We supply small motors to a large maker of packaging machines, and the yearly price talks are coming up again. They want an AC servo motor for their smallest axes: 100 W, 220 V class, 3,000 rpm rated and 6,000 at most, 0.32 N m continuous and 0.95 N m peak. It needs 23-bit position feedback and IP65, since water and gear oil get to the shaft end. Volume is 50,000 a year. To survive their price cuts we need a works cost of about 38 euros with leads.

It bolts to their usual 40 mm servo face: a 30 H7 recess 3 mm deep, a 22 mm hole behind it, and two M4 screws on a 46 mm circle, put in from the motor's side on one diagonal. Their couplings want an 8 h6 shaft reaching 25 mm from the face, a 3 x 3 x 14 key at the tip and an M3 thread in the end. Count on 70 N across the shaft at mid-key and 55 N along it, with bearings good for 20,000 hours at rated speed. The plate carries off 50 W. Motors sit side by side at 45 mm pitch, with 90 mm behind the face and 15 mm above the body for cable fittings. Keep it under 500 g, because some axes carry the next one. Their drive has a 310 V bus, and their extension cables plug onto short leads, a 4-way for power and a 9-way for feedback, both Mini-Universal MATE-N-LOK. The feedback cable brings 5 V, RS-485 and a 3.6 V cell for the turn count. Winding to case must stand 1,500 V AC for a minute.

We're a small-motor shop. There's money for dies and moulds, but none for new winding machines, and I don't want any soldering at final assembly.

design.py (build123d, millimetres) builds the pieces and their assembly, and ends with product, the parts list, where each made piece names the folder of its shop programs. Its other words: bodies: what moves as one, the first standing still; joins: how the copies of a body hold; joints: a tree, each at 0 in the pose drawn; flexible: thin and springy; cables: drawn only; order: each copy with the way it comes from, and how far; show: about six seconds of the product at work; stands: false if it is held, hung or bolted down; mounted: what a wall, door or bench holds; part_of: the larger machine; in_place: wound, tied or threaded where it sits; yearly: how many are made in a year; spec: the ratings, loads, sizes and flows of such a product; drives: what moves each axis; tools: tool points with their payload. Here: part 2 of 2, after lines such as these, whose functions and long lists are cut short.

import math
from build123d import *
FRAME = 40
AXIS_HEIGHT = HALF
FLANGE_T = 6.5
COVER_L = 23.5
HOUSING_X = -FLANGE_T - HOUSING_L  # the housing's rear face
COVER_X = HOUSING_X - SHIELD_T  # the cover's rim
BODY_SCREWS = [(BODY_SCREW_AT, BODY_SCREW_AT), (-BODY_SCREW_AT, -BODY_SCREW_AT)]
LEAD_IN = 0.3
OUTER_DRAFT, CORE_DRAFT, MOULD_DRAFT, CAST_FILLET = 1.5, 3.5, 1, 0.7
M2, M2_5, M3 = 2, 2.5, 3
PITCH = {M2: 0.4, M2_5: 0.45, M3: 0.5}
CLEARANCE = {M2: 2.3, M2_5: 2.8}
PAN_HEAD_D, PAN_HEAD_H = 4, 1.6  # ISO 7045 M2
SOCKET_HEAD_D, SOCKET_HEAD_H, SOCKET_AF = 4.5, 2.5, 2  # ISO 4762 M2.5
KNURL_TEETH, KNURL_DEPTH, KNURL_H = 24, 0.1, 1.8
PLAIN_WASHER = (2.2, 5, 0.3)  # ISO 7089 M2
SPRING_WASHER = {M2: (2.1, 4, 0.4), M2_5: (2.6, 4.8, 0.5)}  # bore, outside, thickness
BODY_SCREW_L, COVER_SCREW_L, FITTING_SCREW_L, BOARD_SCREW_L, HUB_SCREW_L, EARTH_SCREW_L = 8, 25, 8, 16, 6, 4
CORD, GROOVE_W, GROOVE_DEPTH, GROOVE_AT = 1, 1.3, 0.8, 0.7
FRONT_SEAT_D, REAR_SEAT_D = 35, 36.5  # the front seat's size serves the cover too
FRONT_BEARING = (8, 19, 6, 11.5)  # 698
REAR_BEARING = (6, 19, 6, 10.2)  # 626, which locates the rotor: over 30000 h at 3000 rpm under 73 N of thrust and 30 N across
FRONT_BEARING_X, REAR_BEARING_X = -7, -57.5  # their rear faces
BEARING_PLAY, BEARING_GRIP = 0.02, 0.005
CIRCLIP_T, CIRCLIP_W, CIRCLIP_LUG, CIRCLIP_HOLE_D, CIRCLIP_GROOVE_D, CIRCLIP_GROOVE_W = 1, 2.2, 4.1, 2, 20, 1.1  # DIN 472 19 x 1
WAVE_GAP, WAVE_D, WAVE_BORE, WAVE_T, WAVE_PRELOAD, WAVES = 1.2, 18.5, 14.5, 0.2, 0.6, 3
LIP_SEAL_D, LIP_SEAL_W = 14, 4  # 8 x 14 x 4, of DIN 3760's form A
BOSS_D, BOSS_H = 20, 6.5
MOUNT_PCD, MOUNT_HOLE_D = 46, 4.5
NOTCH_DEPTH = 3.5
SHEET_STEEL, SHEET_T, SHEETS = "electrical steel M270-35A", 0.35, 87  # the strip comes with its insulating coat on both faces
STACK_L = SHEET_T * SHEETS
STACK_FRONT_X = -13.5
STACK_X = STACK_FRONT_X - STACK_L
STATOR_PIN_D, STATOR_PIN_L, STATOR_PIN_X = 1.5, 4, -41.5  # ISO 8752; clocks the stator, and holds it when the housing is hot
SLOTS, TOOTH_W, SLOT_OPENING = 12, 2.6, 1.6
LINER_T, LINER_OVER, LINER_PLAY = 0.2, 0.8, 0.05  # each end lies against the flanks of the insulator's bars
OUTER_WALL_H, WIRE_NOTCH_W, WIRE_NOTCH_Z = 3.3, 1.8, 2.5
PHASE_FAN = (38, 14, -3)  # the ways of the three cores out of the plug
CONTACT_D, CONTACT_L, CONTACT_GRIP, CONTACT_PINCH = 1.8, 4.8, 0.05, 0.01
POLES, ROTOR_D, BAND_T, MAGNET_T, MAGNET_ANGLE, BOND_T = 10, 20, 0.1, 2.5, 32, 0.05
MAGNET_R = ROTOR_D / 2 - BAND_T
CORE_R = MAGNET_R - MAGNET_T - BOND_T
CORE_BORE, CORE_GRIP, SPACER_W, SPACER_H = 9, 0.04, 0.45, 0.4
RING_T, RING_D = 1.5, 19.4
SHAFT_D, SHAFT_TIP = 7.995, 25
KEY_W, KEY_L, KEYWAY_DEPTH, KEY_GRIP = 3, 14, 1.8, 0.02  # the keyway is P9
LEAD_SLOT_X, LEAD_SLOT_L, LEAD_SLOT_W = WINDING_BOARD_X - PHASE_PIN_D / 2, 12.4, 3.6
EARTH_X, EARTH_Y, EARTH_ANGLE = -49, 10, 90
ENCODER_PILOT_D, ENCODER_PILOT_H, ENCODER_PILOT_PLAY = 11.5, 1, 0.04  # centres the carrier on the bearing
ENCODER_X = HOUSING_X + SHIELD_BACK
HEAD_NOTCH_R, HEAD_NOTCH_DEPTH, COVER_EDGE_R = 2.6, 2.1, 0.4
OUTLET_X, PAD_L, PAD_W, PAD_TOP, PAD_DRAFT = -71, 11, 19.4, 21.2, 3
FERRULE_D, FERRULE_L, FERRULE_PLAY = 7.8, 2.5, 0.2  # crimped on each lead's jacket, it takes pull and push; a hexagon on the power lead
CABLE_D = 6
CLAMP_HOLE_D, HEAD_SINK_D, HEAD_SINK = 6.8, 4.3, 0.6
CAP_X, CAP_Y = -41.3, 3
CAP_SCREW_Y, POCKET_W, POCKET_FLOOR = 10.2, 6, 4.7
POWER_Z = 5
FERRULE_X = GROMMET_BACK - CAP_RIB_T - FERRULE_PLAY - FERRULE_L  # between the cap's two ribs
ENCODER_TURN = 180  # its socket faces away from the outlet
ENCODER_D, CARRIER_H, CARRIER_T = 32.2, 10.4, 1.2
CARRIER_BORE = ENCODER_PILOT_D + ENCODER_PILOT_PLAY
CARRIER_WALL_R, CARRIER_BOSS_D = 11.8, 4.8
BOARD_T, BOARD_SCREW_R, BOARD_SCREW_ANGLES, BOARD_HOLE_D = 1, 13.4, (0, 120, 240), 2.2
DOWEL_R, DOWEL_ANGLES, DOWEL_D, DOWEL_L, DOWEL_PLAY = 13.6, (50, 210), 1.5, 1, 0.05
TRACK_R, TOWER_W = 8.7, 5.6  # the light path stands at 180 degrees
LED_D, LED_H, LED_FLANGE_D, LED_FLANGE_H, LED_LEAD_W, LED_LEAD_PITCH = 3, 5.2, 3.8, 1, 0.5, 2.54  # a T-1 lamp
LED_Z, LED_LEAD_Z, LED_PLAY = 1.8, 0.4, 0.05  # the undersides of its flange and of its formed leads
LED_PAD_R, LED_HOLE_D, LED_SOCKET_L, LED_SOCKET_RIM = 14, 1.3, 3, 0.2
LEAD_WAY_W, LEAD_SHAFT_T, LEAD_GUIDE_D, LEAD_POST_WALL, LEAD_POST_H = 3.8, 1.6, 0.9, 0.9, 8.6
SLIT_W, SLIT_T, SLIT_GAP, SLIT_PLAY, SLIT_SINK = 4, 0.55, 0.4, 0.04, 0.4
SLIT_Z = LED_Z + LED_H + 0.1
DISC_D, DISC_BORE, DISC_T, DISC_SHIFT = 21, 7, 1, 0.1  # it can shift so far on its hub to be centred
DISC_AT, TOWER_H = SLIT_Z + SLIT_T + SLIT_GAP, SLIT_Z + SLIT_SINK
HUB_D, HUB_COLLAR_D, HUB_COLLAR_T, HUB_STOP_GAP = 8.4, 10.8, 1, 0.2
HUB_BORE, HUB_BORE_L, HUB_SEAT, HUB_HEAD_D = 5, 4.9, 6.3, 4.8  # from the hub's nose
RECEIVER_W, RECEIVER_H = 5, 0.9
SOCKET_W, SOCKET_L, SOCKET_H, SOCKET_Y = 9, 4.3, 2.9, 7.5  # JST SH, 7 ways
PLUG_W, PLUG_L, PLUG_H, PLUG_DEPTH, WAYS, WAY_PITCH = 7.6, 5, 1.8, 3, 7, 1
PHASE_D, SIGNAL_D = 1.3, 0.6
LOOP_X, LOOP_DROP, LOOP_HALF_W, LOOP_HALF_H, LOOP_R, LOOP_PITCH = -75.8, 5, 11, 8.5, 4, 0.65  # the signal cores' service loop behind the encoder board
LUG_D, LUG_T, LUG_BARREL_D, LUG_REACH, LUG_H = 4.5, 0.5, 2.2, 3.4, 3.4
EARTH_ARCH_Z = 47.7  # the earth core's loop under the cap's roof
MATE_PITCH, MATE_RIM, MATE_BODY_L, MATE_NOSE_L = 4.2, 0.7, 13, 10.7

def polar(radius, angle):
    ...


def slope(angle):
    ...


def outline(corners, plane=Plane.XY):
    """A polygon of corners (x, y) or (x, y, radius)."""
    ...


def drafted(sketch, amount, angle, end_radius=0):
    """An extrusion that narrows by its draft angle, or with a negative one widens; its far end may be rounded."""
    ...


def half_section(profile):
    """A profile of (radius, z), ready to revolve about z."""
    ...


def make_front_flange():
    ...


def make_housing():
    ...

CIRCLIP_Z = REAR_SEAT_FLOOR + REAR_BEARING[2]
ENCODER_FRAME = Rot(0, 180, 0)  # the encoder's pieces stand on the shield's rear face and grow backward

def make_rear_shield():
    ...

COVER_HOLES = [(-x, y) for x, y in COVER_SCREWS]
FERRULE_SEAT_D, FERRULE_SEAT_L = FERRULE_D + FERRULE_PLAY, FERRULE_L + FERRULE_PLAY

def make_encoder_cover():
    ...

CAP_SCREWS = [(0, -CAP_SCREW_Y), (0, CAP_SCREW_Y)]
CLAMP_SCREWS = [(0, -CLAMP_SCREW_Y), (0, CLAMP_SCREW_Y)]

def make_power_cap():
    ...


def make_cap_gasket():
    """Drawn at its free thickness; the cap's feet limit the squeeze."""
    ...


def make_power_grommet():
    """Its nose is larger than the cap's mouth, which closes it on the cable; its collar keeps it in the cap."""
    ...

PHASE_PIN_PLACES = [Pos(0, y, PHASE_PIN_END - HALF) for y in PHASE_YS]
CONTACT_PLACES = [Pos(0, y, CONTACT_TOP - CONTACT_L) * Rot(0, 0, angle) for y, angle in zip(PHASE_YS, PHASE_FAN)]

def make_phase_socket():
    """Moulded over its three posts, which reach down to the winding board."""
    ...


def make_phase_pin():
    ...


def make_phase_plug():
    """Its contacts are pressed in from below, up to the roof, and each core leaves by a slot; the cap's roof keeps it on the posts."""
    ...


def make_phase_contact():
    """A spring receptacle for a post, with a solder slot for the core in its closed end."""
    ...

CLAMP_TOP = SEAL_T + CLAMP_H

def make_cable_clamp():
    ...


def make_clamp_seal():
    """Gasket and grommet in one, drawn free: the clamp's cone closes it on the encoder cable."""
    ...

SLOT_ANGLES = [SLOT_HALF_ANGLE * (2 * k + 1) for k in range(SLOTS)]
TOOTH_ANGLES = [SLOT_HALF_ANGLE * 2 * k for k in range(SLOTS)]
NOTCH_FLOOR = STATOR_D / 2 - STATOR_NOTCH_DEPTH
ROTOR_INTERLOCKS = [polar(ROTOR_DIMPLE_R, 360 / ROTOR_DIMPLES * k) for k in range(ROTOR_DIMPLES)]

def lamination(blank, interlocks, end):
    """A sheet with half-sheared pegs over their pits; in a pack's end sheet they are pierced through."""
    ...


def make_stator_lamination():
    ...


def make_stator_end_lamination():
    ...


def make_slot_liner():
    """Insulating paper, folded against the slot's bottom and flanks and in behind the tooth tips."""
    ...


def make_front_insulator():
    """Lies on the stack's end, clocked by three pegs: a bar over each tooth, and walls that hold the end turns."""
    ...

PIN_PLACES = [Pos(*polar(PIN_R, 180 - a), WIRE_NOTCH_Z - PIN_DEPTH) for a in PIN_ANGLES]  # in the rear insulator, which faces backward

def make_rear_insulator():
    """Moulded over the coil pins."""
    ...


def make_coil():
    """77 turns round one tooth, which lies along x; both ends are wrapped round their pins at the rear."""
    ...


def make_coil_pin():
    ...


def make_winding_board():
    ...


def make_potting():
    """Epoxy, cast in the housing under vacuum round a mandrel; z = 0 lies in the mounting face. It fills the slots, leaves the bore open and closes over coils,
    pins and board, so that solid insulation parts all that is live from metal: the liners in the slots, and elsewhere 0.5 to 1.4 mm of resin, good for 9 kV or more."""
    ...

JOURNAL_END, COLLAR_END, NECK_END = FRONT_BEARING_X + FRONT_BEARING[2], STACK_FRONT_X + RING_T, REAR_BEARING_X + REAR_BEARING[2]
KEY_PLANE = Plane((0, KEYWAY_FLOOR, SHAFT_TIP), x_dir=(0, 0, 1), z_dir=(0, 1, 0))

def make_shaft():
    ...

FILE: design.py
def make_key():
    with BuildPart() as key:
        with BuildSketch():
            SlotOverall(2 * KEY_L, KEY_W)
            with Locations((KEY_L - 0.2, 0)):
                Rectangle(2 * KEY_L, 2 * KEY_W, mode=Mode.SUBTRACT)
        extrude(amount=KEY_W)
        chamfer(key.edges().group_by(Axis.Z)[-1] + key.edges().group_by(Axis.Z)[0], 0.16)
    return key.part


def rotor_blank():
    """Its spacers set the magnets' pitch."""
    with BuildSketch() as blank:
        Circle(CORE_R)
        with PolarLocations(CORE_R, POLES, 180 / POLES):
            RectangleRounded(2 * SPACER_H, SPACER_W, 0.2)
        Circle(CORE_BORE / 2, mode=Mode.SUBTRACT)
    return blank.sketch


def make_rotor_lamination():
    return lamination(rotor_blank(), ROTOR_INTERLOCKS, False)


def make_rotor_end_lamination():
    return lamination(rotor_blank(), ROTOR_INTERLOCKS, True)


def magnet_section():
    with BuildSketch() as section:
        Circle(MAGNET_R)
        Circle(MAGNET_R - MAGNET_T, mode=Mode.SUBTRACT)
        Polygon((0, 0), polar(ROTOR_D, -MAGNET_ANGLE / 2), polar(ROTOR_D, MAGNET_ANGLE / 2), align=None, mode=Mode.INTERSECT)
    return section.sketch


def make_magnet():
    section = magnet_section()
    with BuildPart() as magnet:
        extrude(section, STACK_L)
    return magnet.part


def make_magnet_bond():
    """The adhesive in which the magnets are bedded on the core; its surplus fills the gaps between them."""
    core, magnet = Face(rotor_blank().face().outer_wire()), magnet_section()
    with BuildPart() as bond:
        with BuildSketch():
            Circle(MAGNET_R)
            add(core, mode=Mode.SUBTRACT)
            with PolarLocations(0, POLES):
                add(magnet, mode=Mode.SUBTRACT)
        extrude(amount=STACK_L)
    return bond.part


def sleeve(bore, outside, length):
    with BuildPart() as ring:
        with BuildSketch():
            Circle(outside / 2)
            Circle(bore / 2, mode=Mode.SUBTRACT)
        extrude(amount=length)
    return ring.part


def make_rotor_band():
    return sleeve(2 * MAGNET_R, ROTOR_D, STACK_L)


def make_balance_ring():
    """Shuts the magnets in at each end, and is drilled lightly when the rotor is balanced."""
    with BuildPart() as ring:
        with BuildSketch():
            Circle(RING_D / 2)
            Circle(CORE_BORE / 2, mode=Mode.SUBTRACT)
        extrude(amount=RING_T)
        chamfer(ring.edges().filter_by(GeomType.CIRCLE).group_by(Axis.Z)[-1].sort_by(SortBy.RADIUS)[0], LEAD_IN)
    return ring.part


# ---------------------------------------------------------------- encoder
HUB_NOSE = REAR_BEARING_X - ENCODER_X  # how far it reaches through the shield, to the bearing's inner ring
HUB_COLLAR_AT, HUB_DISC_AT = HUB_NOSE + ENCODER_PILOT_H + HUB_STOP_GAP, HUB_NOSE + DISC_AT
HUB_L, HUB_PILOT_R = HUB_DISC_AT + DISC_T, DISC_BORE / 2 - DISC_SHIFT
HUB_OUTSIDE = [(HUB_D / 2 - 0.2, 0), (HUB_D / 2, 0.2), (HUB_D / 2, HUB_COLLAR_AT), (HUB_COLLAR_D / 2, HUB_COLLAR_AT), (HUB_COLLAR_D / 2, HUB_COLLAR_AT + HUB_COLLAR_T),
               (HUB_D / 2, HUB_COLLAR_AT + HUB_COLLAR_T), (HUB_D / 2, HUB_DISC_AT - HUB_COLLAR_T), (HUB_COLLAR_D / 2, HUB_DISC_AT - HUB_COLLAR_T),
               (HUB_COLLAR_D / 2, HUB_DISC_AT), (HUB_PILOT_R, HUB_DISC_AT), (HUB_PILOT_R, HUB_L - LEAD_IN), (HUB_PILOT_R - LEAD_IN, HUB_L)]
HUB_INSIDE = [(HUB_BORE / 2 + LEAD_IN, 0), (HUB_BORE / 2, LEAD_IN), (HUB_BORE / 2, HUB_BORE_L), (CLEARANCE[M2_5] / 2, HUB_BORE_L),
              (CLEARANCE[M2_5] / 2, HUB_SEAT), (HUB_HEAD_D / 2, HUB_SEAT), (HUB_HEAD_D / 2, HUB_L)]
BOARD_SCREWS = [polar(BOARD_SCREW_R, a) for a in BOARD_SCREW_ANGLES]
DOWELS = [polar(DOWEL_R, a) for a in DOWEL_ANGLES]
LED_PADS = [(-LED_PAD_R, y) for y in (-LED_LEAD_PITCH / 2, LED_LEAD_PITCH / 2)]


def make_encoder_hub():
    """Its first collar meets the shield before the glass can meet the slit."""
    with BuildPart() as hub:
        revolve(half_section(HUB_OUTSIDE + HUB_INSIDE[::-1]), Axis.Z)
    return hub.part


def led_room():
    """What the mould forms from the carrier's underside: the LED's stepped bore, the way for its leads, and their shaft with two guide holes."""
    with BuildPart() as room:
        with Locations((-TRACK_R, 0)):
            Cylinder(LED_FLANGE_D / 2 + 2 * LED_PLAY, LED_Z + LED_FLANGE_H, align=(Align.CENTER, Align.CENTER, Align.MIN))
            Cylinder((LED_D + LED_PLAY) / 2, SLIT_Z, align=(Align.CENTER, Align.CENTER, Align.MIN))
        with BuildSketch():
            with Locations((-(TRACK_R + LED_PAD_R) / 2, 0)):
                Rectangle(LED_PAD_R - TRACK_R, LEAD_WAY_W - 0.4)
        extrude(amount=CARRIER_T)
        with BuildSketch():
            with Locations((-LED_PAD_R, 0)):
                RectangleRounded(LEAD_SHAFT_T, LEAD_WAY_W, 0.4)
        extrude(amount=LEAD_POST_H - CARRIER_T, taper=MOULD_DRAFT / 2)
        with BuildSketch(Plane.XY.offset(LEAD_POST_H - CARRIER_T)):
            with Locations(*LED_PADS):
                Circle(LEAD_GUIDE_D / 2)
        extrude(amount=CARRIER_T)
    return room.part


def make_encoder_carrier():
    """Centred by the shield's pilot and clocked by a dowel. It shades the disc, seats the slit in a pocket over the LED,
    guides the LED's leads, and stands the board off on two more dowels."""
    wall_r, rise, room = CARRIER_WALL_R + CARRIER_T, CARRIER_H - CARRIER_T, led_room()
    lean, floor = rise * slope(MOULD_DRAFT), Plane.XY.offset(CARRIER_T)
    with BuildPart() as carrier:
        with BuildSketch():
            Circle(ENCODER_D / 2)
            Circle(CARRIER_BORE / 2, mode=Mode.SUBTRACT)
        extrude(amount=CARRIER_T)
        chamfer(carrier.edges().group_by(Axis.Z)[0].sort_by(SortBy.RADIUS)[0], LEAD_IN)
        revolve(half_section([(CARRIER_WALL_R - lean, CARRIER_T), (wall_r + lean, CARRIER_T), (wall_r, CARRIER_H), (CARRIER_WALL_R, CARRIER_H)]), Axis.Z)
        with BuildSketch(floor, mode=Mode.PRIVATE) as bosses:
            with Locations(*BOARD_SCREWS):
                Circle(CARRIER_BOSS_D / 2)
            with Locations(*DOWELS):
                Circle(DOWEL_D)
        add(drafted(bosses.sketch, rise, MOULD_DRAFT))
        with BuildSketch(floor, mode=Mode.PRIVATE) as tower:
            with Locations((TOWER_W / 2 - TRACK_R, 0)):
                RectangleRounded(CARRIER_WALL_R - TRACK_R + (TOWER_W + CARRIER_T) / 2, TOWER_W, 0.5, align=(Align.MAX, Align.CENTER))
        add(drafted(tower.sketch, TOWER_H - CARRIER_T, MOULD_DRAFT / 2))
        with BuildSketch(floor, mode=Mode.PRIVATE) as post:
            with Locations((-LED_PAD_R, 0)):
                RectangleRounded(LEAD_SHAFT_T + 2 * LEAD_POST_WALL, LEAD_WAY_W + 2 * LEAD_POST_WALL, 0.5)
        add(drafted(post.sketch, LEAD_POST_H - CARRIER_T, MOULD_DRAFT / 2))
        add(room, mode=Mode.SUBTRACT)
        with BuildSketch(Plane.XY.offset(SLIT_Z)):
            with Locations((-TRACK_R, 0)):
                Rectangle(SLIT_W + SLIT_PLAY, SLIT_W + SLIT_PLAY)
        extrude(amount=SLIT_SINK, mode=Mode.SUBTRACT)
        for z, places in ((-DOWEL_L, DOWELS[:1]), (CARRIER_H, DOWELS)):
            with BuildSketch(Plane.XY.offset(z)):
                with Locations(*places):
                    Circle((DOWEL_D - DOWEL_PLAY) / 2)
            extrude(amount=DOWEL_L)
        chamfer(carrier.edges().group_by(Axis.Z)[0] + carrier.edges().group_by(Axis.Z)[-1], LEAD_IN)
        with Locations(*BOARD_SCREWS):
            Cone(CLEARANCE[M2] / 2, CLEARANCE[M2] / 2 + lean, CARRIER_H, align=(Align.CENTER, Align.CENTER, Align.MIN), mode=Mode.SUBTRACT)
    return carrier.part


def make_encoder_board():
    with BuildPart() as board:
        with BuildSketch():
            Circle(ENCODER_D / 2)
            for places, d in ((BOARD_SCREWS, BOARD_HOLE_D), (DOWELS, DOWEL_D), (LED_PADS, LED_HOLE_D)):
                with Locations(*places):
                    Circle(d / 2, mode=Mode.SUBTRACT)
        extrude(amount=BOARD_T)
    return board.part


def make_code_disc():
    return sleeve(DISC_BORE, DISC_D, DISC_T)


def tile(width, height):
    with BuildPart() as part:
        with BuildSketch():
            Rectangle(width, width)
        extrude(amount=height)
    return part.part


def make_fixed_slit():
    return tile(SLIT_W, SLIT_T)


def make_receiver():
    return tile(RECEIVER_W, RECEIVER_H)


def make_led():
    """Its flange stands on z = 0. Its two leads are formed outward and up, and plug into the board."""
    low, high, reach, half = LED_LEAD_Z - LED_Z, CARRIER_H + LED_SOCKET_L - LED_SOCKET_RIM - 0.4 - LED_Z, TRACK_R - LED_PAD_R, LED_LEAD_W / 2
    lead = outline([(half, 0), (half, low, LED_LEAD_W + 0.2), (reach - half, low, LED_LEAD_W + 0.2), (reach - half, high), (reach + half, high),
                    (reach + half, low + LED_LEAD_W, 0.2), (-half, low + LED_LEAD_W, 0.2), (-half, 0)], Plane.XZ)
    with BuildPart() as led:
        with BuildSketch():
            Circle(LED_D / 2)
        extrude(amount=LED_H)
        fillet(led.edges().sort_by(Axis.Z)[-1], 0.45 * LED_D)
        with BuildSketch():
            Circle(LED_FLANGE_D / 2)
        extrude(amount=LED_FLANGE_H)
        for _, y in LED_PADS:
            extrude(Pos(0, y) * lead, half, both=True)
    return led.part


def make_led_socket():
    """A spring receptacle, soldered in the board with its rim and funnel toward the LED."""
    bore, r = LED_LEAD_W / math.sqrt(2), LED_HOLE_D / 2
    with BuildPart() as socket:
        revolve(half_section([(bore, 0.2), (r, -LED_SOCKET_RIM), (r + LED_SOCKET_RIM, -LED_SOCKET_RIM), (r + LED_SOCKET_RIM, 0), (r - 0.02, 0),
                              (r - 0.02, LED_SOCKET_L - LED_SOCKET_RIM), (bore, LED_SOCKET_L - LED_SOCKET_RIM)]), Axis.Z)
    return socket.part


def make_board_socket():
    """Its mouth opens toward +y, at y = 0."""
    with BuildPart() as socket:
        with Locations((0, -SOCKET_L / 2, SOCKET_H / 2)):
            Box(SOCKET_W, SOCKET_L, SOCKET_H)
        with Locations((0, -PLUG_DEPTH / 2, SOCKET_H / 2)):
            Box(PLUG_W, PLUG_DEPTH, PLUG_H, mode=Mode.SUBTRACT)
            with Locations((PLUG_W / 4, 0, PLUG_H / 2)):
                Box(0.8, PLUG_DEPTH, 0.6, mode=Mode.SUBTRACT)
    return socket.part


def make_board_plug():
    with BuildPart() as plug:
        with Locations((0, PLUG_L / 2 - PLUG_DEPTH, SOCKET_H / 2)):
            Box(PLUG_W, PLUG_L, PLUG_H)
            with Locations((PLUG_W / 4, 0, PLUG_H / 2)):
                Box(0.7, PLUG_L, 0.5)
        with Locations((0, PLUG_L - PLUG_DEPTH - 0.5, SOCKET_H / 2)):
            Box(SOCKET_W, 1, PLUG_H)
    return plug.part


# ---------------------------------------------------------------- standard parts
def bearing_ring(bearing, outer):
    """The inner ring with its raceway, or the outer ring with both shields and the row of balls as one ring"""
    bore, outside, width, shoulder = bearing
    pitch_r, ball_r = (bore + outside) / 4, 0.15 * (outside - bore)
    with BuildPart() as ring:
        with BuildSketch():
            Circle((outside if outer else shoulder) / 2)
            Circle((shoulder + 0.2 if outer else bore) / 2, mode=Mode.SUBTRACT)
        extrude(amount=width)
        rims = ring.edges().filter_by(GeomType.CIRCLE).group_by(SortBy.RADIUS)
        chamfer(rims[-1] if outer else rims[0], 0.2)
        with Locations((0, 0, width / 2)):
            if outer:
                Cylinder(pitch_r + 0.6 * ball_r, width - 1, mode=Mode.SUBTRACT)
                Torus(pitch_r, ball_r)
            else:
                Torus(pitch_r, ball_r + BEARING_PLAY, mode=Mode.SUBTRACT)
    return ring.part


def make_wave_washer():
    """Drawn higher than its gap, by its preload."""
    height = (WAVE_GAP + WAVE_PRELOAD - WAVE_T) / 2
    rim = lambda d: Edge.make_spline([Vector(*polar(d / 2, a), height * (1 + math.cos(math.radians(WAVES * a)))) for a in range(0, 360, 10)], periodic=True)
    with BuildPart() as washer:
        add(Solid.extrude(Face.make_surface_from_curves(rim(WAVE_BORE), rim(WAVE_D)), (0, 0, WAVE_T)))
    return washer.part


def make_circlip():
    """Drawn as it sits in its groove, with its gap toward +y."""
    r = CIRCLIP_GROOVE_D / 2
    with BuildPart() as circlip:
        with BuildSketch():
            Circle(r)
            with Locations((0, CIRCLIP_W / 5)):
                Circle(r - CIRCLIP_W * 4 / 5, mode=Mode.SUBTRACT)
            with PolarLocations(r - CIRCLIP_LUG / 2 - 0.05, 2, 66, 96):
                Circle(CIRCLIP_LUG / 2)
                Circle(CIRCLIP_HOLE_D / 2, mode=Mode.SUBTRACT)
            Polygon((0, 0), polar(2 * r, 74), polar(2 * r, 106), align=None, mode=Mode.SUBTRACT)
        extrude(amount=CIRCLIP_T)
    return circlip.part


def make_lip_seal():
    """Its closed back stands on z = 0, and its open side and lip face outward, against water and gear oil; the lip is drawn free, inside the shaft's diameter."""
    shaft, case = FRONT_BEARING[0] / 2, LIP_SEAL_D / 2 + 0.05
    with BuildPart() as seal:
        revolve(half_section([(case, LIP_SEAL_W), (case, 0.5), (case - 0.3, 0), (shaft + 0.3, 0), (shaft + 0.3, 1.6), (shaft - 0.15, 2.8),
                              (shaft + 0.4, 3.3), (shaft + 1, 3.3), (shaft + 1.1, 1), (case - 0.9, 1), (case - 0.9, LIP_SEAL_W)]), Axis.Z)
    return seal.part


def o_ring(seat_d):
    with BuildPart() as ring:
        Torus((seat_d - GROOVE_DEPTH) / 2, CORD / 2)
    return ring.part


def shank(d, length):
    return [(0, -length), (0.38 * d, -length), (d / 2, 0.12 * d - length), (d / 2, 0)]


def pan_screw(length):
    with BuildPart() as screw:
        revolve(half_section(shank(M2, length) + [(PAN_HEAD_D / 2, 0), (PAN_HEAD_D / 2, 1.2, 0.7), (0.6, PAN_HEAD_H), (0, PAN_HEAD_H)]), Axis.Z)
        for plane in (Plane.XZ, Plane.YZ):
            extrude(outline([(-0.35, 0.4), (0.35, 0.4), (1.15, PAN_HEAD_H), (-1.15, PAN_HEAD_H)], plane), 0.25, both=True, mode=Mode.SUBTRACT)
    return screw.part


def socket_screw(length, knurled=False):
    with BuildPart() as screw:
        revolve(half_section(shank(M2_5, length) + [(SOCKET_HEAD_D / 2, 0), (SOCKET_HEAD_D / 2, SOCKET_HEAD_H, 0.25), (0, SOCKET_HEAD_H)]), Axis.Z)
        with BuildSketch(Plane.XY.offset(SOCKET_HEAD_H)):
            RegularPolygon(SOCKET_AF / 2, 6, major_radius=False)
        extrude(amount=-1.4, mode=Mode.SUBTRACT)
        if knurled:
            with BuildSketch():
                with PolarLocations(SOCKET_HEAD_D / 2 + KNURL_DEPTH, KNURL_TEETH):
                    RegularPolygon(2 * KNURL_DEPTH, 4)
            extrude(amount=KNURL_H, mode=Mode.SUBTRACT)
    return screw.part


def make_stator_pin():
    with BuildPart() as pin:
        add(sleeve(0.6 * STATOR_PIN_D, STATOR_PIN_D, STATOR_PIN_L))
        with Locations((STATOR_PIN_D / 2, 0, STATOR_PIN_L / 2)):
            Box(STATOR_PIN_D, 0.2, STATOR_PIN_L, mode=Mode.SUBTRACT)
    return pin.part


def make_earth_lug():
    """Its barrel is bent upright."""
    with BuildPart() as lug:
        with BuildSketch():
            Circle(LUG_D / 2)
            with Locations((LUG_REACH / 2, 0)):
                Rectangle(LUG_REACH, LUG_BARREL_D - 0.6)
            Circle(CLEARANCE[M2] / 2, mode=Mode.SUBTRACT)
        extrude(amount=LUG_T)
        with BuildSketch(Plane.XY.offset(LUG_T / 2)):
            with Locations((LUG_REACH, 0)):
                Circle(LUG_BARREL_D / 2)
                Circle(PHASE_D / 2, mode=Mode.SUBTRACT)
        extrude(amount=LUG_H - LUG_T / 2)
    return lug.part


def make_ferrule():
    """Crimped to a hexagon, whose flats lie between the cap's cheeks."""
    with BuildPart() as ferrule:
        with BuildSketch():
            RegularPolygon(FERRULE_D / 2, 6, major_radius=False)
            Circle(CABLE_D / 2, mode=Mode.SUBTRACT)
        extrude(amount=FERRULE_L)
    return ferrule.part


def mate_width(rows):
    return rows * MATE_PITCH + 2 * MATE_RIM


def lead_plug(rows):
    """A square plug of rows x rows ways with a latch on top; the lead enters at x = 0, and one tower's square corners key it."""
    width = mate_width(rows)
    with BuildPart() as plug:
        with BuildSketch(Plane.YZ):
            RectangleRounded(width, width, 0.6)
        extrude(amount=MATE_BODY_L)
        with BuildSketch(Plane.YZ.offset(MATE_BODY_L)):
            with GridLocations(MATE_PITCH, MATE_PITCH, rows, rows) as ways:
                RectangleRounded(3.6, 3.6, 1.2)
            with Locations(ways.local_locations[0]):
                Rectangle(3.6, 3.6)
            with GridLocations(MATE_PITCH, MATE_PITCH, rows, rows):
                Circle(1.2, mode=Mode.SUBTRACT)
        extrude(amount=MATE_NOSE_L)
        latch = [(9, 0), (11, 0), (11, 1.6), (17, 1.6), (17, 0.6), (19.5, 1.6), (19.5, 2.6), (3, 3.2), (3, 2.2), (9, 1.8)]
        extrude(outline([(x, width / 2 + z) for x, z in latch], Plane.XZ), 1.7, both=True)
    return plug.part


# ---------------------------------------------------------------- places
def on_axis(x):
    """On the motor's axis, z toward the shaft's tip."""
    return Plane((x, 0, AXIS_HEIGHT), x_dir=(0, 1, 0), z_dir=(1, 0, 0)).location


def backward(x):
    """On the motor's axis, z toward the encoder."""
    return on_axis(x) * ENCODER_FRAME


def spot(place, x=0, y=0, z=0):
    return tuple((place * Pos(x, y, z)).position)


def way(corners, radius):
    """A cable's way round corners, in bends of that radius, or of one radius for each corner."""
    edges = FilletPolyline(*corners, radius=radius).wire().order_edges()
    least = min(radius) if isinstance(radius, list) else radius
    marks = [(edge, t) for edge in edges if edge.length > 0.2 * least or edge.geom_type == GeomType.CIRCLE
             for t in ((1 / 6, 1 / 2, 5 / 6) if edge.length > 0.7 * least else (1 / 2,))]
    return [["frame", [round(v, 3) for v in edge @ t], [round(v, 4) for v in edge % t]] for edge, t in [(edges[0], 0), *marks, (edges[-1], 1)]]


def cable(d, finish, corners, radius=None):
    return {"d": d, "finish": finish, "through": way(corners, radius or 3.1 * d)}


def copies(name, count):
    return [f"{name}-{k + 1}" for k in range(count)]


def thread(d, start, end):
    return {"male": False, "d": d, "pitch": PITCH[d], "from": list(start), "to": list(end)}


CAP_PLACE = Pos(CAP_X, CAP_Y, FRAME)
CLAMP_PLACE = Pos(OUTLET_X, 0, AXIS_HEIGHT + PAD_TOP)
EARTH_PLACE = Pos(EARTH_X, EARTH_Y, FRAME) * Rot(0, 0, EARTH_ANGLE)
ENCODER_PLACE = backward(ENCODER_X) * Rot(0, 0, ENCODER_TURN)
PHASE_PLACE = Pos(LEAD_SLOT_X, 0, FRAME)
SOCKET_PLACE = ENCODER_PLACE * Pos(0, SOCKET_Y, CARRIER_H + BOARD_T)
POWER_PLUG_PLACE = Pos(-17, 61, mate_width(2) / 2) * Rot(0, 0, 200)
ENCODER_PLUG_PLACE = Pos(-24, 38, mate_width(3) / 2)
GROOVE_MIDDLE = GROOVE_AT + GROOVE_W / 2
BODY_SCREW_SEATS = [on_axis(-NOTCH_DEPTH) * Pos(x, y) for x, y in BODY_SCREWS] + [backward(COVER_X) * Pos(-x, y) for x, y in BODY_SCREWS]
COVER_SCREW_SEATS = [backward(COVER_X - COVER_L + HEAD_NOTCH_DEPTH) * Pos(x, y) for x, y in COVER_HOLES]
CAP_WASHER_SEATS = [CAP_PLACE * Pos(x, y, POCKET_FLOOR) for x, y in CAP_SCREWS]
CAP_SCREW_SEATS = [seat * Pos(0, 0, PLAIN_WASHER[2]) for seat in CAP_WASHER_SEATS]
BOARD_SCREW_SEATS = [ENCODER_PLACE * Pos(x, y, CARRIER_H + BOARD_T) for x, y in BOARD_SCREWS]
EARTH_SCREW_SEAT = EARTH_PLACE * Pos(0, 0, LUG_T)
OVER_M2_WASHER, OVER_M2_5_WASHER = Pos(0, 0, SPRING_WASHER[M2][2]), Pos(0, 0, SPRING_WASHER[M2_5][2])

if __name__ == "__main__":
    stator_lamination, rotor_lamination, liner = make_stator_lamination(), make_rotor_lamination(), make_slot_liner()
    coil, pin, magnet, balance_ring = make_coil(), make_coil_pin(), make_magnet(), make_balance_ring()
    phase_pin, phase_contact, led_socket, plain_washer = make_phase_pin(), make_phase_contact(), make_led_socket(), sleeve(*PLAIN_WASHER)
    small_o_ring, small_washer, large_washer = o_ring(FRONT_SEAT_D), sleeve(*SPRING_WASHER[M2]), sleeve(*SPRING_WASHER[M2_5])
    body_screw, cover_screw, fitting_screw, board_screw = socket_screw(BODY_SCREW_L, True), pan_screw(COVER_SCREW_L), pan_screw(FITTING_SCREW_L), pan_screw(BOARD_SCREW_L)
    assembly = Compound(children=[
        on_axis(HOUSING_X) * make_housing(),  # Housing-1
        on_axis(0) * make_front_flange(),  # Front flange-1
        on_axis(HOUSING_X) * make_rear_shield(),  # Rear shield-1
        backward(COVER_X) * make_encoder_cover(),  # Encoder cover-1
        on_axis(STACK_FRONT_X - SHEET_T) * make_stator_end_lamination(),  # Stator end lamination-1
        *[on_axis(STACK_FRONT_X - (k + 1) * SHEET_T) * stator_lamination for k in range(1, SHEETS)],  # Stator lamination
        *[on_axis(STACK_X - LINER_OVER) * Rot(0, 0, a) * liner for a in SLOT_ANGLES],  # Slot liner
        on_axis(STACK_FRONT_X) * make_front_insulator(),  # Front insulator-1
        backward(STACK_X) * make_rear_insulator(),  # Rear insulator-1
        *[on_axis(STACK_X + STACK_L / 2) * Rot(0, 0, a) * coil for a in TOOTH_ANGLES],  # Coil
        *[backward(STACK_X) * place * pin for place in PIN_PLACES],  # Coil pin
        backward(STACK_X - OUTER_WALL_H) * make_winding_board(),  # Winding board-1
        PHASE_PLACE * make_phase_socket(),  # Phase socket-1
        *[PHASE_PLACE * place * phase_pin for place in PHASE_PIN_PLACES],  # Phase pin
        on_axis(0) * make_potting(),  # Potting-1
        Pos(STATOR_PIN_X, 0, AXIS_HEIGHT + NOTCH_FLOOR + 0.1) * make_stator_pin(),  # Stator pin-1
        on_axis(0) * make_shaft(),  # Shaft-1
        on_axis(0) * KEY_PLANE.location * make_key(),  # Key-1
        on_axis(STACK_FRONT_X - SHEET_T) * make_rotor_end_lamination(),  # Rotor end lamination-1
        *[on_axis(STACK_FRONT_X - (k + 1) * SHEET_T) * rotor_lamination for k in range(1, SHEETS)],  # Rotor lamination
        *[on_axis(STACK_X) * Rot(0, 0, 360 / POLES * k) * magnet for k in range(POLES)],  # Magnet
        on_axis(STACK_X) * make_magnet_bond(),  # Magnet bond-1
        on_axis(STACK_X) * make_rotor_band(),  # Rotor band-1
        *[on_axis(x) * balance_ring for x in (STACK_FRONT_X, STACK_X - RING_T)],  # Balance ring
        on_axis(FRONT_BEARING_X) * bearing_ring(FRONT_BEARING, False),  # Front bearing inner-1
        on_axis(FRONT_BEARING_X) * bearing_ring(FRONT_BEARING, True),  # Front bearing outer-1
        on_axis(REAR_BEARING_X) * bearing_ring(REAR_BEARING, False),  # Rear bearing inner-1
        on_axis(REAR_BEARING_X) * bearing_ring(REAR_BEARING, True),  # Rear bearing outer-1
        on_axis(HOUSING_X + CIRCLIP_Z) * make_circlip(),  # Circlip-1
        on_axis(JOURNAL_END - WAVE_PRELOAD / 2) * make_wave_washer(),  # Wave washer-1
        on_axis(BOSS_H - LIP_SEAL_W) * make_lip_seal(),  # Lip seal-1
        *[on_axis(x - GROOVE_MIDDLE) * small_o_ring for x in (-FLANGE_T, COVER_X)],  # Small O-ring
        on_axis(HOUSING_X + GROOVE_MIDDLE) * o_ring(REAR_SEAT_D),  # Large O-ring-1
        ENCODER_PLACE * make_encoder_carrier(),  # Encoder carrier-1
        ENCODER_PLACE * Pos(-TRACK_R, 0, LED_Z) * make_led(),  # Encoder LED-1
        ENCODER_PLACE * Pos(-TRACK_R, 0, SLIT_Z) * make_fixed_slit(),  # Fixed slit-1
        backward(REAR_BEARING_X) * make_encoder_hub(),  # Encoder hub-1
        ENCODER_PLACE * Pos(0, 0, DISC_AT) * make_code_disc(),  # Code disc-1
        backward(REAR_BEARING_X - HUB_SEAT) * socket_screw(HUB_SCREW_L),  # Hub screw-1
        ENCODER_PLACE * Pos(0, 0, CARRIER_H) * make_encoder_board(),  # Encoder board-1
        ENCODER_PLACE * Pos(-TRACK_R, 0, CARRIER_H - RECEIVER_H) * make_receiver(),  # Receiver-1
        *[ENCODER_PLACE * Pos(x, y, CARRIER_H) * led_socket for x, y in LED_PADS],  # LED socket
        SOCKET_PLACE * make_board_socket(),  # Board socket-1
        SOCKET_PLACE * make_board_plug(),  # Board plug-1
        *[seat * OVER_M2_WASHER * board_screw for seat in BOARD_SCREW_SEATS],  # Board screw
        CAP_PLACE * make_cap_gasket(),  # Cap gasket-1
        CAP_PLACE * make_power_grommet(),  # Power grommet-1
        CAP_PLACE * make_power_cap(),  # Power cap-1

        CAP_PLACE * Pos(FERRULE_X, 0, POWER_Z) * Rot(0, 90, 0) * make_ferrule(),  # Ferrule-1
        CLAMP_PLACE * Pos(0, 0, -FERRULE_SEAT_L) * sleeve(CABLE_D, FERRULE_D, FERRULE_L),  # Signal ferrule-1
        PHASE_PLACE * make_phase_plug(),  # Phase plug-1
        *[PHASE_PLACE * place * phase_contact for place in CONTACT_PLACES],  # Phase contact
        EARTH_PLACE * make_earth_lug(),  # Earth lug-1
        EARTH_SCREW_SEAT * OVER_M2_WASHER * pan_screw(EARTH_SCREW_L),  # Earth screw-1
        CLAMP_PLACE * make_clamp_seal(),  # Clamp seal-1
        CLAMP_PLACE * make_cable_clamp(),  # Cable clamp-1
        *[seat * OVER_M2_5_WASHER * body_screw for seat in BODY_SCREW_SEATS],  # Body screw
        *[seat * large_washer for seat in BODY_SCREW_SEATS],  # Spring washer M2.5
        *[seat * OVER_M2_WASHER * cover_screw for seat in COVER_SCREW_SEATS],  # Cover screw
        *[seat * OVER_M2_WASHER * fitting_screw for seat in CAP_SCREW_SEATS],  # Cap screw
        *[CLAMP_PLACE * Pos(x, y, CLAMP_TOP - HEAD_SINK) * fitting_screw for x, y in CLAMP_SCREWS],  # Clamp screw
        *[seat * small_washer for seat in (*COVER_SCREW_SEATS, *CAP_SCREW_SEATS, EARTH_SCREW_SEAT, *BOARD_SCREW_SEATS)],  # Spring washer M2
        *[seat * plain_washer for seat in CAP_WASHER_SEATS],  # Cap washer
        POWER_PLUG_PLACE * lead_plug(2),  # Power plug-1
        ENCODER_PLUG_PLACE * lead_plug(3),  # Encoder plug-1
    ])

# ---------------------------------------------------------------- wiring
# Rails, all from the drive in its cabinet, which also holds the stop circuit (it removes the torque; the motor has no brake):
#   U, V, W  220 V class PWM from a 310 V bus, 0.92 A rated, 2.85 A peak: power plug > 4 x 0.3 mm2 > phase plug > posts > winding board > 12 coils in star
#   PE       power plug > green and yellow core > earth lug, on a screw of its own and a masked seat in the housing; its loop makes it the last core to come taut
#   +5 V     0.1 A: encoder plug > signal lead > board plug > line driver and the converter's regulator, and by a diode > LED, 3.3 V regulator > receiver, processor
#   BAT      3.6 V from the extension lead's cell, measured by the processor, by a second diode that bars charging, for the turn count
#   SD+, SD- RS-485 at 2.5 Mbit/s; the shield
# Winding: 4 coils of 77 turns a phase, 18.3 ohm between two leads, 25 V per 1000 rpm when cold. With the magnets at 120 C it gives 0.343 N m
# at 0.92 A and 1.02 N m at 2.85 A, of which seal, bearings and iron take 0.02.
# Rated torque needs the flange bolted to a plate that takes about 40 W of heat (34 of the hot copper); the drive's overload trip and fuses protect the winding.
POWER_OUT = Vector(CAP_X + FERRULE_X - 0.2, CAP_Y, FRAME + POWER_Z)  # where the jackets end inside
SIGNAL_OUT = Vector(OUTLET_X, 0, FRAME - 2)
POWER_END, SIGNAL_END = POWER_PLUG_PLACE.position, ENCODER_PLUG_PLACE.position
POWER_LEAD = [POWER_OUT, (-23.5, CAP_Y, POWER_OUT.Z), (6, 24, 60), (16, 52, 27), spot(POWER_PLUG_PLACE, -17.5), POWER_END]
SIGNAL_LEAD = [SIGNAL_OUT, (OUTLET_X, 0, 49), (-59.5, 0, 89), (-28, 31, 86), (-48, SIGNAL_END.Y, SIGNAL_END.Z), SIGNAL_END]
CORE_AT = 0.8  # the cores' places in the jacket


def phase_core(finish, side, level, k):
    """From the jacket to its contact in the phase plug, nearly taut."""
    start, end = POWER_OUT + (0, side * CORE_AT, level * CORE_AT), Vector(spot(PHASE_PLACE * CONTACT_PLACES[k], z=CONTACT_L - PHASE_D / 2 - 0.15))
    return cable(PHASE_D, finish, [start, (end.X + (start.Y - end.Y) / slope(PHASE_FAN[k]), start.Y, start.Z), end])


def earth_core():
    """Up under the cap's roof, over the phase plug and down into its lug: over 5 mm of slack."""
    start, end = POWER_OUT + (0, CORE_AT, CORE_AT), Vector(spot(EARTH_PLACE, LUG_REACH, 0, LUG_T + 1))
    return cable(PHASE_D, "green and yellow plastic", [start, start - (1.2, 0, 0), (end.X + 5, start.Y, EARTH_ARCH_Z), (end.X, start.Y, EARTH_ARCH_Z), (end.X, end.Y, EARTH_ARCH_Z), end])


def signal_core(finish, k):
    """One of the seven cores, 75 long, so that the cover stands 50 off while the plug is worked; they fold to and fro behind the board."""
    lane, top, low = (k - WAYS // 2) * LOOP_PITCH, AXIS_HEIGHT + LOOP_HALF_H, AXIS_HEIGHT - LOOP_HALF_H
    start, end = SIGNAL_OUT + (-SIGNAL_D, lane, 0), Vector(spot(SOCKET_PLACE, (k - WAYS // 2) * WAY_PITCH, PLUG_L - PLUG_DEPTH, SOCKET_H / 2))
    folds = [(lane, top + lane), (LOOP_HALF_W + lane, top + lane), (LOOP_HALF_W + lane, AXIS_HEIGHT - lane), (lane - LOOP_HALF_W, AXIS_HEIGHT - lane),
             (lane - LOOP_HALF_W, low + lane), (lane, low + lane)]
    corners = [start, start - (0, 0, 1.4), (LOOP_X, lane, start.Z - 3.8), *[(LOOP_X, y, z) for y, z in folds],
               (LOOP_X, lane, end.Z - LOOP_DROP), end - (0, 0, LOOP_DROP), end]
    tight = 3.1 * SIGNAL_D
    return cable(SIGNAL_D, finish, corners, [tight, tight, *[LOOP_R + way * lane for way in (-1, 1, 1, -1, -1, 1)], tight, tight])


CABLES = [
    cable(CABLE_D, "black rubber", POWER_LEAD),
    phase_core("red plastic", -1, -1, 0),
    phase_core("white plastic", -1, 1, 1),
    phase_core("black plastic", 1, -1, 2),
    earth_core(),
    cable(CABLE_D, "black rubber", SIGNAL_LEAD),
    *[signal_core(f"{colour} plastic", k) for k, colour in enumerate(("red", "black", "blue", "purple", "orange", "brown", "grey"))],
]

STATOR_SHEETS, ROTOR_SHEETS = [[f"{core} end lamination-1", *copies(f"{core} lamination", SHEETS - 1)] for core in ("Stator", "Rotor")]
POSTS, CONTACTS, LED_SOCKETS = copies("Phase pin", 3), copies("Phase contact", 3), copies("LED socket", 2)
LINERS, COILS, PINS, MAGNETS = copies("Slot liner", SLOTS), copies("Coil", SLOTS), copies("Coil pin", 2 * SLOTS), copies("Magnet", POLES)
FROM_FRONT, FROM_REAR, FROM_ABOVE, FROM_BELOW = [1, 0, 0], [-1, 0, 0], [0, 0, 1], [0, 0, -1]


def put(names, side=None, travel=None):
    step = {"put": [names] if isinstance(names, str) else list(names)}
    return {**step, "from": side, "travel": travel} if side else step


product = {
    "name": "AC servo motor, 40 mm frame, 100 W",
    "yearly": 50000,
    "pieces": {
        "Housing": {"folder": "housing", "material": "aluminium 6063-T6", "finish": "#e2e3e5 anodised aluminium"},
        "Front flange": {"folder": "front_flange", "material": "aluminium A380", "finish": "aluminium"},
        "Rear shield": {"folder": "rear_shield", "material": "aluminium A380", "finish": "aluminium"},
        "Encoder cover": {"folder": "encoder_cover", "material": "aluminium A380", "finish": "#1b1b1e paint"},
        "Power cap": {"folder": "power_cap", "material": "PA6-GF30 V0", "finish": "#28282b plastic"},
        "Cap gasket": {"folder": "cap_gasket", "material": "rubber NBR", "finish": "black rubber"},
        "Power grommet": {"folder": "power_grommet", "material": "rubber NBR", "finish": "black rubber"},
        "Cable clamp": {"folder": "cable_clamp", "material": "PA6-GF30 V0", "finish": "#28282b plastic"},
        "Clamp seal": {"folder": "clamp_seal", "material": "rubber NBR", "finish": "black rubber"},
        "Phase socket": {"folder": "phase_socket", "material": "PBT-GF30 V0", "finish": "#28282b plastic"},
        "Phase pin": {"folder": "phase_pin", "material": "brass C260", "finish": "tin"},
        "Phase plug": {"folder": "phase_plug", "material": "PBT-GF30 V0", "finish": "#efe9da plastic"},
        "Phase contact": {"bought": "press-in pin receptacle for a 0.8 pin, solder slot, 1.8 x 4.8, 6 A", "material": "brass", "finish": "tin", "grams": 0.07},
        "Stator lamination": {"folder": "stator_lamination", "material": SHEET_STEEL, "finish": "steel"},
        "Stator end lamination": {"folder": "stator_end_lamination", "material": SHEET_STEEL, "finish": "steel"},
        "Rotor lamination": {"folder": "rotor_lamination", "material": SHEET_STEEL, "finish": "steel"},
        "Rotor end lamination": {"folder": "rotor_end_lamination", "material": SHEET_STEEL, "finish": "steel"},
        "Slot liner": {"bought": "creased slot liner, polyester and aramid paper 0.2, class F", "material": "PET", "finish": "#f0ead6 plastic", "grams": 0.13},
        "Potting": {"bought": "two-part epoxy potting resin, class F, 18 kV/mm, 1 W/mK", "material": "epoxy resin", "finish": "#3b3531 plastic", "grams": 11.5},
        "Front insulator": {"folder": "front_insulator", "material": "PPS-GF40", "finish": "#c9b48a plastic"},
        "Rear insulator": {"folder": "rear_insulator", "material": "PPS-GF40", "finish": "#c9b48a plastic"},
        "Coil": {"bought": "enamelled copper winding wire 0.236 mm, class 180, 77 turns", "material": "copper", "finish": "copper", "grams": 2.3},
        "Coil pin": {"folder": "coil_pin", "material": "brass C260", "finish": "tin"},
        "Winding board": {"folder": "winding_board", "material": "FR4", "finish": "green plastic"},
        "Stator pin": {"bought": "slotted spring pin ISO 8752 1.5 x 4", "material": "spring steel", "finish": "blackened steel", "grams": 0.04},
        "Shaft": {"folder": "shaft", "material": "alloy steel 42CrMo4", "finish": "steel"},
        "Key": {"bought": "parallel key DIN 6885 3 x 3 x 14, one round end", "material": "steel C45", "finish": "steel", "grams": 0.9},
        "Magnet": {"bought": f"NdFeB N45SH arc magnet R9.9 x R7.4 x {STACK_L:g}, 32 deg, 150 C", "material": "NdFeB", "finish": "nickel", "grams": 2.8},
        "Magnet bond": {"bought": "heat-curing epoxy resin for bonding magnets, 180 C", "material": "epoxy resin", "finish": "#8d8a84 plastic", "grams": 0.6},
        "Rotor band": {"bought": "aramid roving in epoxy, wound 0.1 thick", "material": "aramid", "finish": "#c9a227 plastic", "grams": 0.3, "flexible": True},  # limp as it is wound, stiff once cured
        "Balance ring": {"folder": "balance_ring", "material": "brass C260", "finish": "brass"},
        "Front bearing inner": {"bought": "BEARING 698"},
        "Front bearing outer": {"bought": "BEARING 698"},
        "Rear bearing inner": {"bought": "BEARING 626"},
        "Rear bearing outer": {"bought": "BEARING 626"},
        "Circlip": {"bought": "internal circlip DIN 472 19 x 1", "material": "spring steel", "finish": "blackened steel", "grams": 0.8, "flexible": True},
        "Wave washer": {"bought": "wave spring washer 14.5 x 18.5 x 0.2, 1.8 high, 18 N at 1.2", "material": "spring steel", "finish": "blackened steel", "grams": 0.2, "flexible": True},
        "Lip seal": {"bought": "shaft lip seal 8 x 14 x 4 NBR", "material": "rubber NBR", "finish": "black rubber", "grams": 0.6},
        "Small O-ring": {"bought": "ORING 33x1", "material": "rubber NBR"},
        "Large O-ring": {"bought": "ORING 34.5x1", "material": "rubber NBR"},
        "Encoder carrier": {"folder": "encoder_carrier", "material": "PPS-GF40", "finish": "#2e2a26 plastic"},
        "Encoder LED": {"bought": "collimated infrared LED 850 nm, 1.5 V 20 mA 0.03 W, 3 mm, formed leads", "material": "epoxy", "finish": "clear", "grams": 0.13},
        "LED socket": {"bought": "solder-mount pin receptacle for a 0.5 square lead, 1.3 x 3", "material": "brass", "finish": "gold", "grams": 0.02},
        "Fixed slit": {"bought": "encoder slit, chrome on glass, 4 x 4 x 0.55", "material": "glass", "finish": "clear", "grams": 0.02},
        "Encoder hub": {"folder": "encoder_hub", "material": "brass C360", "finish": "brass"},
        "Code disc": {"bought": "encoder code disc, chrome on glass, 21 x 7 x 1, 512 lines with nonius", "material": "glass", "finish": "clear", "grams": 0.8},
        "Encoder board": {"folder": "encoder_board", "material": "FR4", "finish": "green plastic"},  # without its processor's program
        "Receiver": {"bought": "nonius photodiode array chip, with sleep input, optical QFN32 5 x 5, 3.3 V", "material": "epoxy", "finish": "black plastic", "grams": 0.07},
        # Header SM07B-SRSS-TB and housing SHR-07V-S-B stand as one mated pair; they unplug by hand
        "Board socket": {"bought": "JST SH connector, 7 ways, 1 A", "material": "PA6", "finish": "#efe9da plastic", "grams": 0.15},
        "Board plug": {"bought": "JST SH connector, 7 ways, 1 A", "material": "PA6", "finish": "white plastic", "grams": 0.1},
        "Earth lug": {"bought": "earth ring terminal M2, bent 90 deg, 0.5 mm2", "material": "copper", "finish": "tin", "grams": 0.14},
        "Ferrule": {"bought": "crimp ferrule for 6 mm cable, hexagon 7.8 x 2.5", "material": "aluminium", "finish": "aluminium", "grams": 0.16},
        "Signal ferrule": {"bought": "crimp ferrule for 6 mm cable, 7.8 x 2.5", "material": "aluminium", "finish": "aluminium", "grams": 0.13},
        "Power plug": {"bought": "MATE-N-LOK plug 172167-1, 4 ways, 600 V 9 A", "material": "PA6", "finish": "#efe9da plastic", "grams": 2.5},
        "Encoder plug": {"bought": "MATE-N-LOK plug 172169-1, 9 ways", "material": "PA6", "finish": "#efe9da plastic", "grams": 4.5},
        "Body screw": {"bought": f"ISO4762 M2.5x{BODY_SCREW_L}", "finish": "nickel"},
        "Hub screw": {"bought": f"ISO4762 M2.5x{HUB_SCREW_L}"},
        "Cover screw": {"bought": f"cross-recessed pan head screw GB 818 M2 x {COVER_SCREW_L}", "material": "steel", "finish": "nickel", "grams": 0.75,
                        "threads": [{**thread(M2, (0, 0, 0), (0, 0, -COVER_SCREW_L)), "male": True}]},
        "Cap screw": {"bought": f"ISO7045 M2x{FITTING_SCREW_L}", "finish": "nickel"},
        "Clamp screw": {"bought": f"ISO7045 M2x{FITTING_SCREW_L}", "finish": "nickel"},
        "Board screw": {"bought": f"ISO7045 M2x{BOARD_SCREW_L}"},
        "Earth screw": {"bought": f"ISO7045 M2x{EARTH_SCREW_L}"},
        "Cap washer": {"bought": "ISO7089 M2", "finish": "nickel"},
        "Spring washer M2": {"bought": "captive spring washer M2", "material": "spring steel", "finish": "nickel", "grams": 0.03},
        "Spring washer M2.5": {"bought": "captive spring washer M2.5", "material": "spring steel", "finish": "nickel", "grams": 0.05},
    },
    "bodies": {
        "frame": ["Housing-1"],
        "rotor": ["Shaft-1", "Key-1", *ROTOR_SHEETS, *MAGNETS, "Magnet bond-1", "Rotor band-1", *copies("Balance ring", 2), "Front bearing inner-1", "Rear bearing inner-1",
                  "Encoder hub-1", "Code disc-1", "Hub screw-1"],
    },
    "joins": [
        *[[a, b, "press"] for sheets in (STATOR_SHEETS, ROTOR_SHEETS) for a, b in zip(sheets, sheets[1:])],  # interlocked in the die
        *[[sheet, "Housing-1", "press"] for sheet in STATOR_SHEETS],  # shrunk: the housing is heated and slid on
        ["Stator pin-1", "Housing-1", "press"],
        *[[name, "Shaft-1", "press"] for name in (*ROTOR_SHEETS, *copies("Balance ring", 2), "Front bearing inner-1", "Rear bearing inner-1")],
        ["Key-1", "Shaft-1", "press"],  # tight between the keyway's flanks only
        *[["Rear insulator-1", name, "overmould"] for name in PINS],
        *[[name, "Winding board-1", "solder"] for name in PINS],
        *[[name, COILS[k // 2], "solder"] for k, name in enumerate(PINS)],
        *[[name, end, "tie"] for name in COILS for end in ("Front insulator-1", "Rear insulator-1")],
        *[["Phase socket-1", name, "overmould"] for name in POSTS],
        *[[name, "Winding board-1", "solder"] for name in POSTS],
        *[["Potting-1", name, "glue"] for name in ("Housing-1", "Phase socket-1", "Winding board-1", "Front insulator-1", "Rear insulator-1", *COILS, *LINERS)],  # it also carries the coils' heat to the housing
        *[[name, "Phase plug-1", "press"] for name in CONTACTS],
        *[[name, post, "press"] for name, post in zip(CONTACTS, POSTS)],  # by the receptacle's spring fingers
        *[["Magnet bond-1", name, "glue"] for name in (*ROTOR_SHEETS, *MAGNETS)],
        *[[name, "Rotor band-1", "glue"] for name in MAGNETS],
        ["Rear bearing outer-1", "Rear shield-1", "glue"],  # retaining compound against creep; the circlip takes a pull, and the front outer ring slides under the wave washer
        ["Circlip-1", "Rear shield-1", "snap"],
        ["Lip seal-1", "Front flange-1", "press"],
        ["Hub screw-1", "Shaft-1", "glue"],  # threadlocker, as the shaft reverses
        *[[name, "Housing-1", "glue"] for name in copies("Cap screw", 2)],  # threadlocker, which also seals the one hole that runs through to the stator
        *[[name, "Encoder cover-1", "glue"] for name in copies("Clamp screw", 2)],  # threadlocker
        ["Code disc-1", "Encoder hub-1", "glue"],
        ["Encoder LED-1", "Encoder carrier-1", "glue"],
        ["Fixed slit-1", "Encoder carrier-1", "glue"],
        *[[name, "Encoder board-1", "solder"] for name in ("Receiver-1", *LED_SOCKETS)],
        ["Board socket-1", "Encoder board-1", "solder"],
    ],
    "joints": [{"name": "shaft", "type": "hinge", "on": "frame", "moves": "rotor", "at": [0, 0, AXIS_HEIGHT], "axis": [1, 0, 0]}],
    "drives": [{"joint": "shaft", "by": ["Coil-1", "Magnet-1"], "rated": 0.32, "peak": 0.95, "speed": 36000, "brake": False}],
    "tools": [{"on": "Shaft-1", "at": [SHAFT_TIP - KEY_L / 2, 0, AXIS_HEIGHT], "payload_kg": 7}],
    "cables": CABLES,
    "order": [
        {"group": "pinned insulator", "steps": [put(PINS), put("Rear insulator-1", FROM_FRONT, 5)]},  # moulded round the pins
        # Both cores leave their dies as packs
        *[{"group": name, "steps": [put(sheets[0]), *[put(sheet, FROM_REAR, 5) for sheet in sheets[1:]]]} for name, sheets in (("stator core", STATOR_SHEETS), ("rotor core", ROTOR_SHEETS))],
        {"group": "stator", "steps": [
            put("@stator core"),
            put(LINERS, FROM_REAR, 35),
            put("Front insulator-1", FROM_FRONT, 10),
            put("@pinned insulator", FROM_REAR, 10),
            {"put": COILS, "in_place": "wound"},
            put("Winding board-1", FROM_REAR, 10)]},
        put("Housing-1"),
        put("@stator", FROM_REAR, 50),
        put("Stator pin-1", FROM_ABOVE, 8),
        {"group": "phase socket", "steps": [put(POSTS), put("Phase socket-1", FROM_ABOVE, 8)]},  # moulded round the posts
        put("@phase socket", FROM_ABOVE, 12),  # the posts lie on their lands and are soldered from the open rear
        {"put": ["Potting-1"], "in_place": "poured"},  # the fixture plugs the earth screw's hole
        {"group": "shield", "steps": [
            put("Rear shield-1"),
            put(["Rear bearing inner-1", "Rear bearing outer-1"], FROM_FRONT, 12),
            put("Circlip-1", FROM_FRONT, 6),
            put("Large O-ring-1", FROM_FRONT, 6),
            put("Small O-ring-2", FROM_REAR, 6)]},
        {"group": "rotor", "steps": [
            put("Shaft-1"),
            put("Balance ring-1", FROM_REAR, 55),
            put("@rotor core", FROM_REAR, 55),
            {"put": ["Magnet bond-1"], "in_place": "poured"},
            put(MAGNETS, FROM_REAR, 55),
            put("Balance ring-2", FROM_REAR, 25),
            {"put": ["Rotor band-1"], "in_place": "wound"},
            put(["Front bearing inner-1", "Front bearing outer-1"], FROM_FRONT, 38),
            put("@shield", FROM_REAR, 18)]},  # pressed by the inner ring, through the shield's hole
        put("@rotor", FROM_REAR, 85),
        put(copies("Spring washer M2.5", 4)[2:], FROM_REAR, 12),
        put(copies("Body screw", 4)[2:], FROM_REAR, 15),
        {"group": "flange", "steps": [put("Front flange-1"), put("Small O-ring-1", FROM_REAR, 6), put("Wave washer-1", FROM_REAR, 14)]},
        put("@flange", FROM_FRONT, 40),
        put(copies("Spring washer M2.5", 2), FROM_FRONT, 12),
        put(copies("Body screw", 2), FROM_FRONT, 15),
        put("Lip seal-1", FROM_FRONT, 28),  # back first, over a sleeve that covers the keyway
        put("Cap gasket-1", FROM_ABOVE, 10),
        # Grommet, ferrule, lug and phase plug come on the power lead
        {"group": "phase plug", "steps": [put("Phase plug-1"), put(CONTACTS, FROM_BELOW, 8)]},
        put(["Power grommet-1", "Ferrule-1", "Earth lug-1"], FROM_ABOVE, 12),
        put("@phase plug", FROM_ABOVE, 10),
        put("Spring washer M2-7", FROM_ABOVE, 10),
        put("Earth screw-1", FROM_ABOVE, 10),
        put("Power cap-1", FROM_ABOVE, 16),
        put(copies("Cap washer", 2), FROM_ABOVE, 12),
        put(["Spring washer M2-5", "Spring washer M2-6"], FROM_ABOVE, 12),
        put(copies("Cap screw", 2), FROM_ABOVE, 20),
        # The slit is pushed into one corner of its pocket and bonded
        {"group": "light source", "steps": [put("Encoder carrier-1"), put("Encoder LED-1", FROM_FRONT, 15), put("Fixed slit-1", FROM_REAR, 8)]},
        put("@light source", FROM_REAR, 12),
        put("Encoder hub-1", FROM_REAR, 15),
        put("Hub screw-1", FROM_REAR, 15),
        # The shaft is turned under a microscope and the disc nudged until its tracks run within 0.002; then its glue is cured by UV
        put("Code disc-1", FROM_REAR, 8),
        {"group": "encoder board", "steps": [put("Encoder board-1"), put("Receiver-1", FROM_FRONT, 5), put(LED_SOCKETS, FROM_FRONT, 5), put("Board socket-1", FROM_REAR, 5)]},
        put("@encoder board", FROM_REAR, 10),
        put(copies("Spring washer M2", 10)[7:], FROM_REAR, 6),
        put(copies("Board screw", 3), FROM_REAR, 20),
        # Run against a master encoder, the board stores the gain, offset and phase of each track, the error over one turn and the poles' zero
        # The signal lead is threaded through clamp, seal, ferrule and cover before its contacts go into the plug
        put("Board plug-1", FROM_BELOW, 18),
        put("Encoder cover-1", FROM_REAR, 28),
        put(copies("Spring washer M2", 4), FROM_REAR, 6),
        put(copies("Cover screw", 4), FROM_REAR, 30),
        put("Signal ferrule-1", FROM_ABOVE, 8),
        put("Clamp seal-1", FROM_ABOVE, 10),
        put("Cable clamp-1", FROM_ABOVE, 12),
        put(copies("Clamp screw", 2), FROM_ABOVE, 14),
        put("Key-1", FROM_ABOVE, 8),
        put(["Power plug-1", "Encoder plug-1"], FROM_ABOVE, 20),
    ],
    "show": [{"move": {"shaft": 90}, "seconds": 0.6}, {"move": {"shaft": 180}, "seconds": 0.6}, {"move": {"shaft": -180}, "seconds": 1.2},
             {"move": {"shaft": 1260}, "seconds": 2.6, "steady": True}, {"move": {"shaft": 1440}, "seconds": 1}],
    "stands": False,
    "mounted": ["Front flange-1"],
    "part_of": "machine axis",
    "spec": {
        "grams": 420,
        "volts": 220, "watts": 100, "ip": 65,
        "mates": [["Front flange-1", f"PCD {MOUNT_PCD}"], ["Shaft-1", "M3"]],
        "loads": [{"on": "Shaft-1", "newtons": 70, "way": [0, 0, -1], "at": [SHAFT_TIP - KEY_L / 2, 0, AXIS_HEIGHT]},
                  {"on": "Shaft-1", "newtons": 55, "way": [-1, 0, 0], "at": [SHAFT_TIP, 0, AXIS_HEIGHT]},
                  {"joint": "shaft", "newton_metres": 0.95}],
    },
}
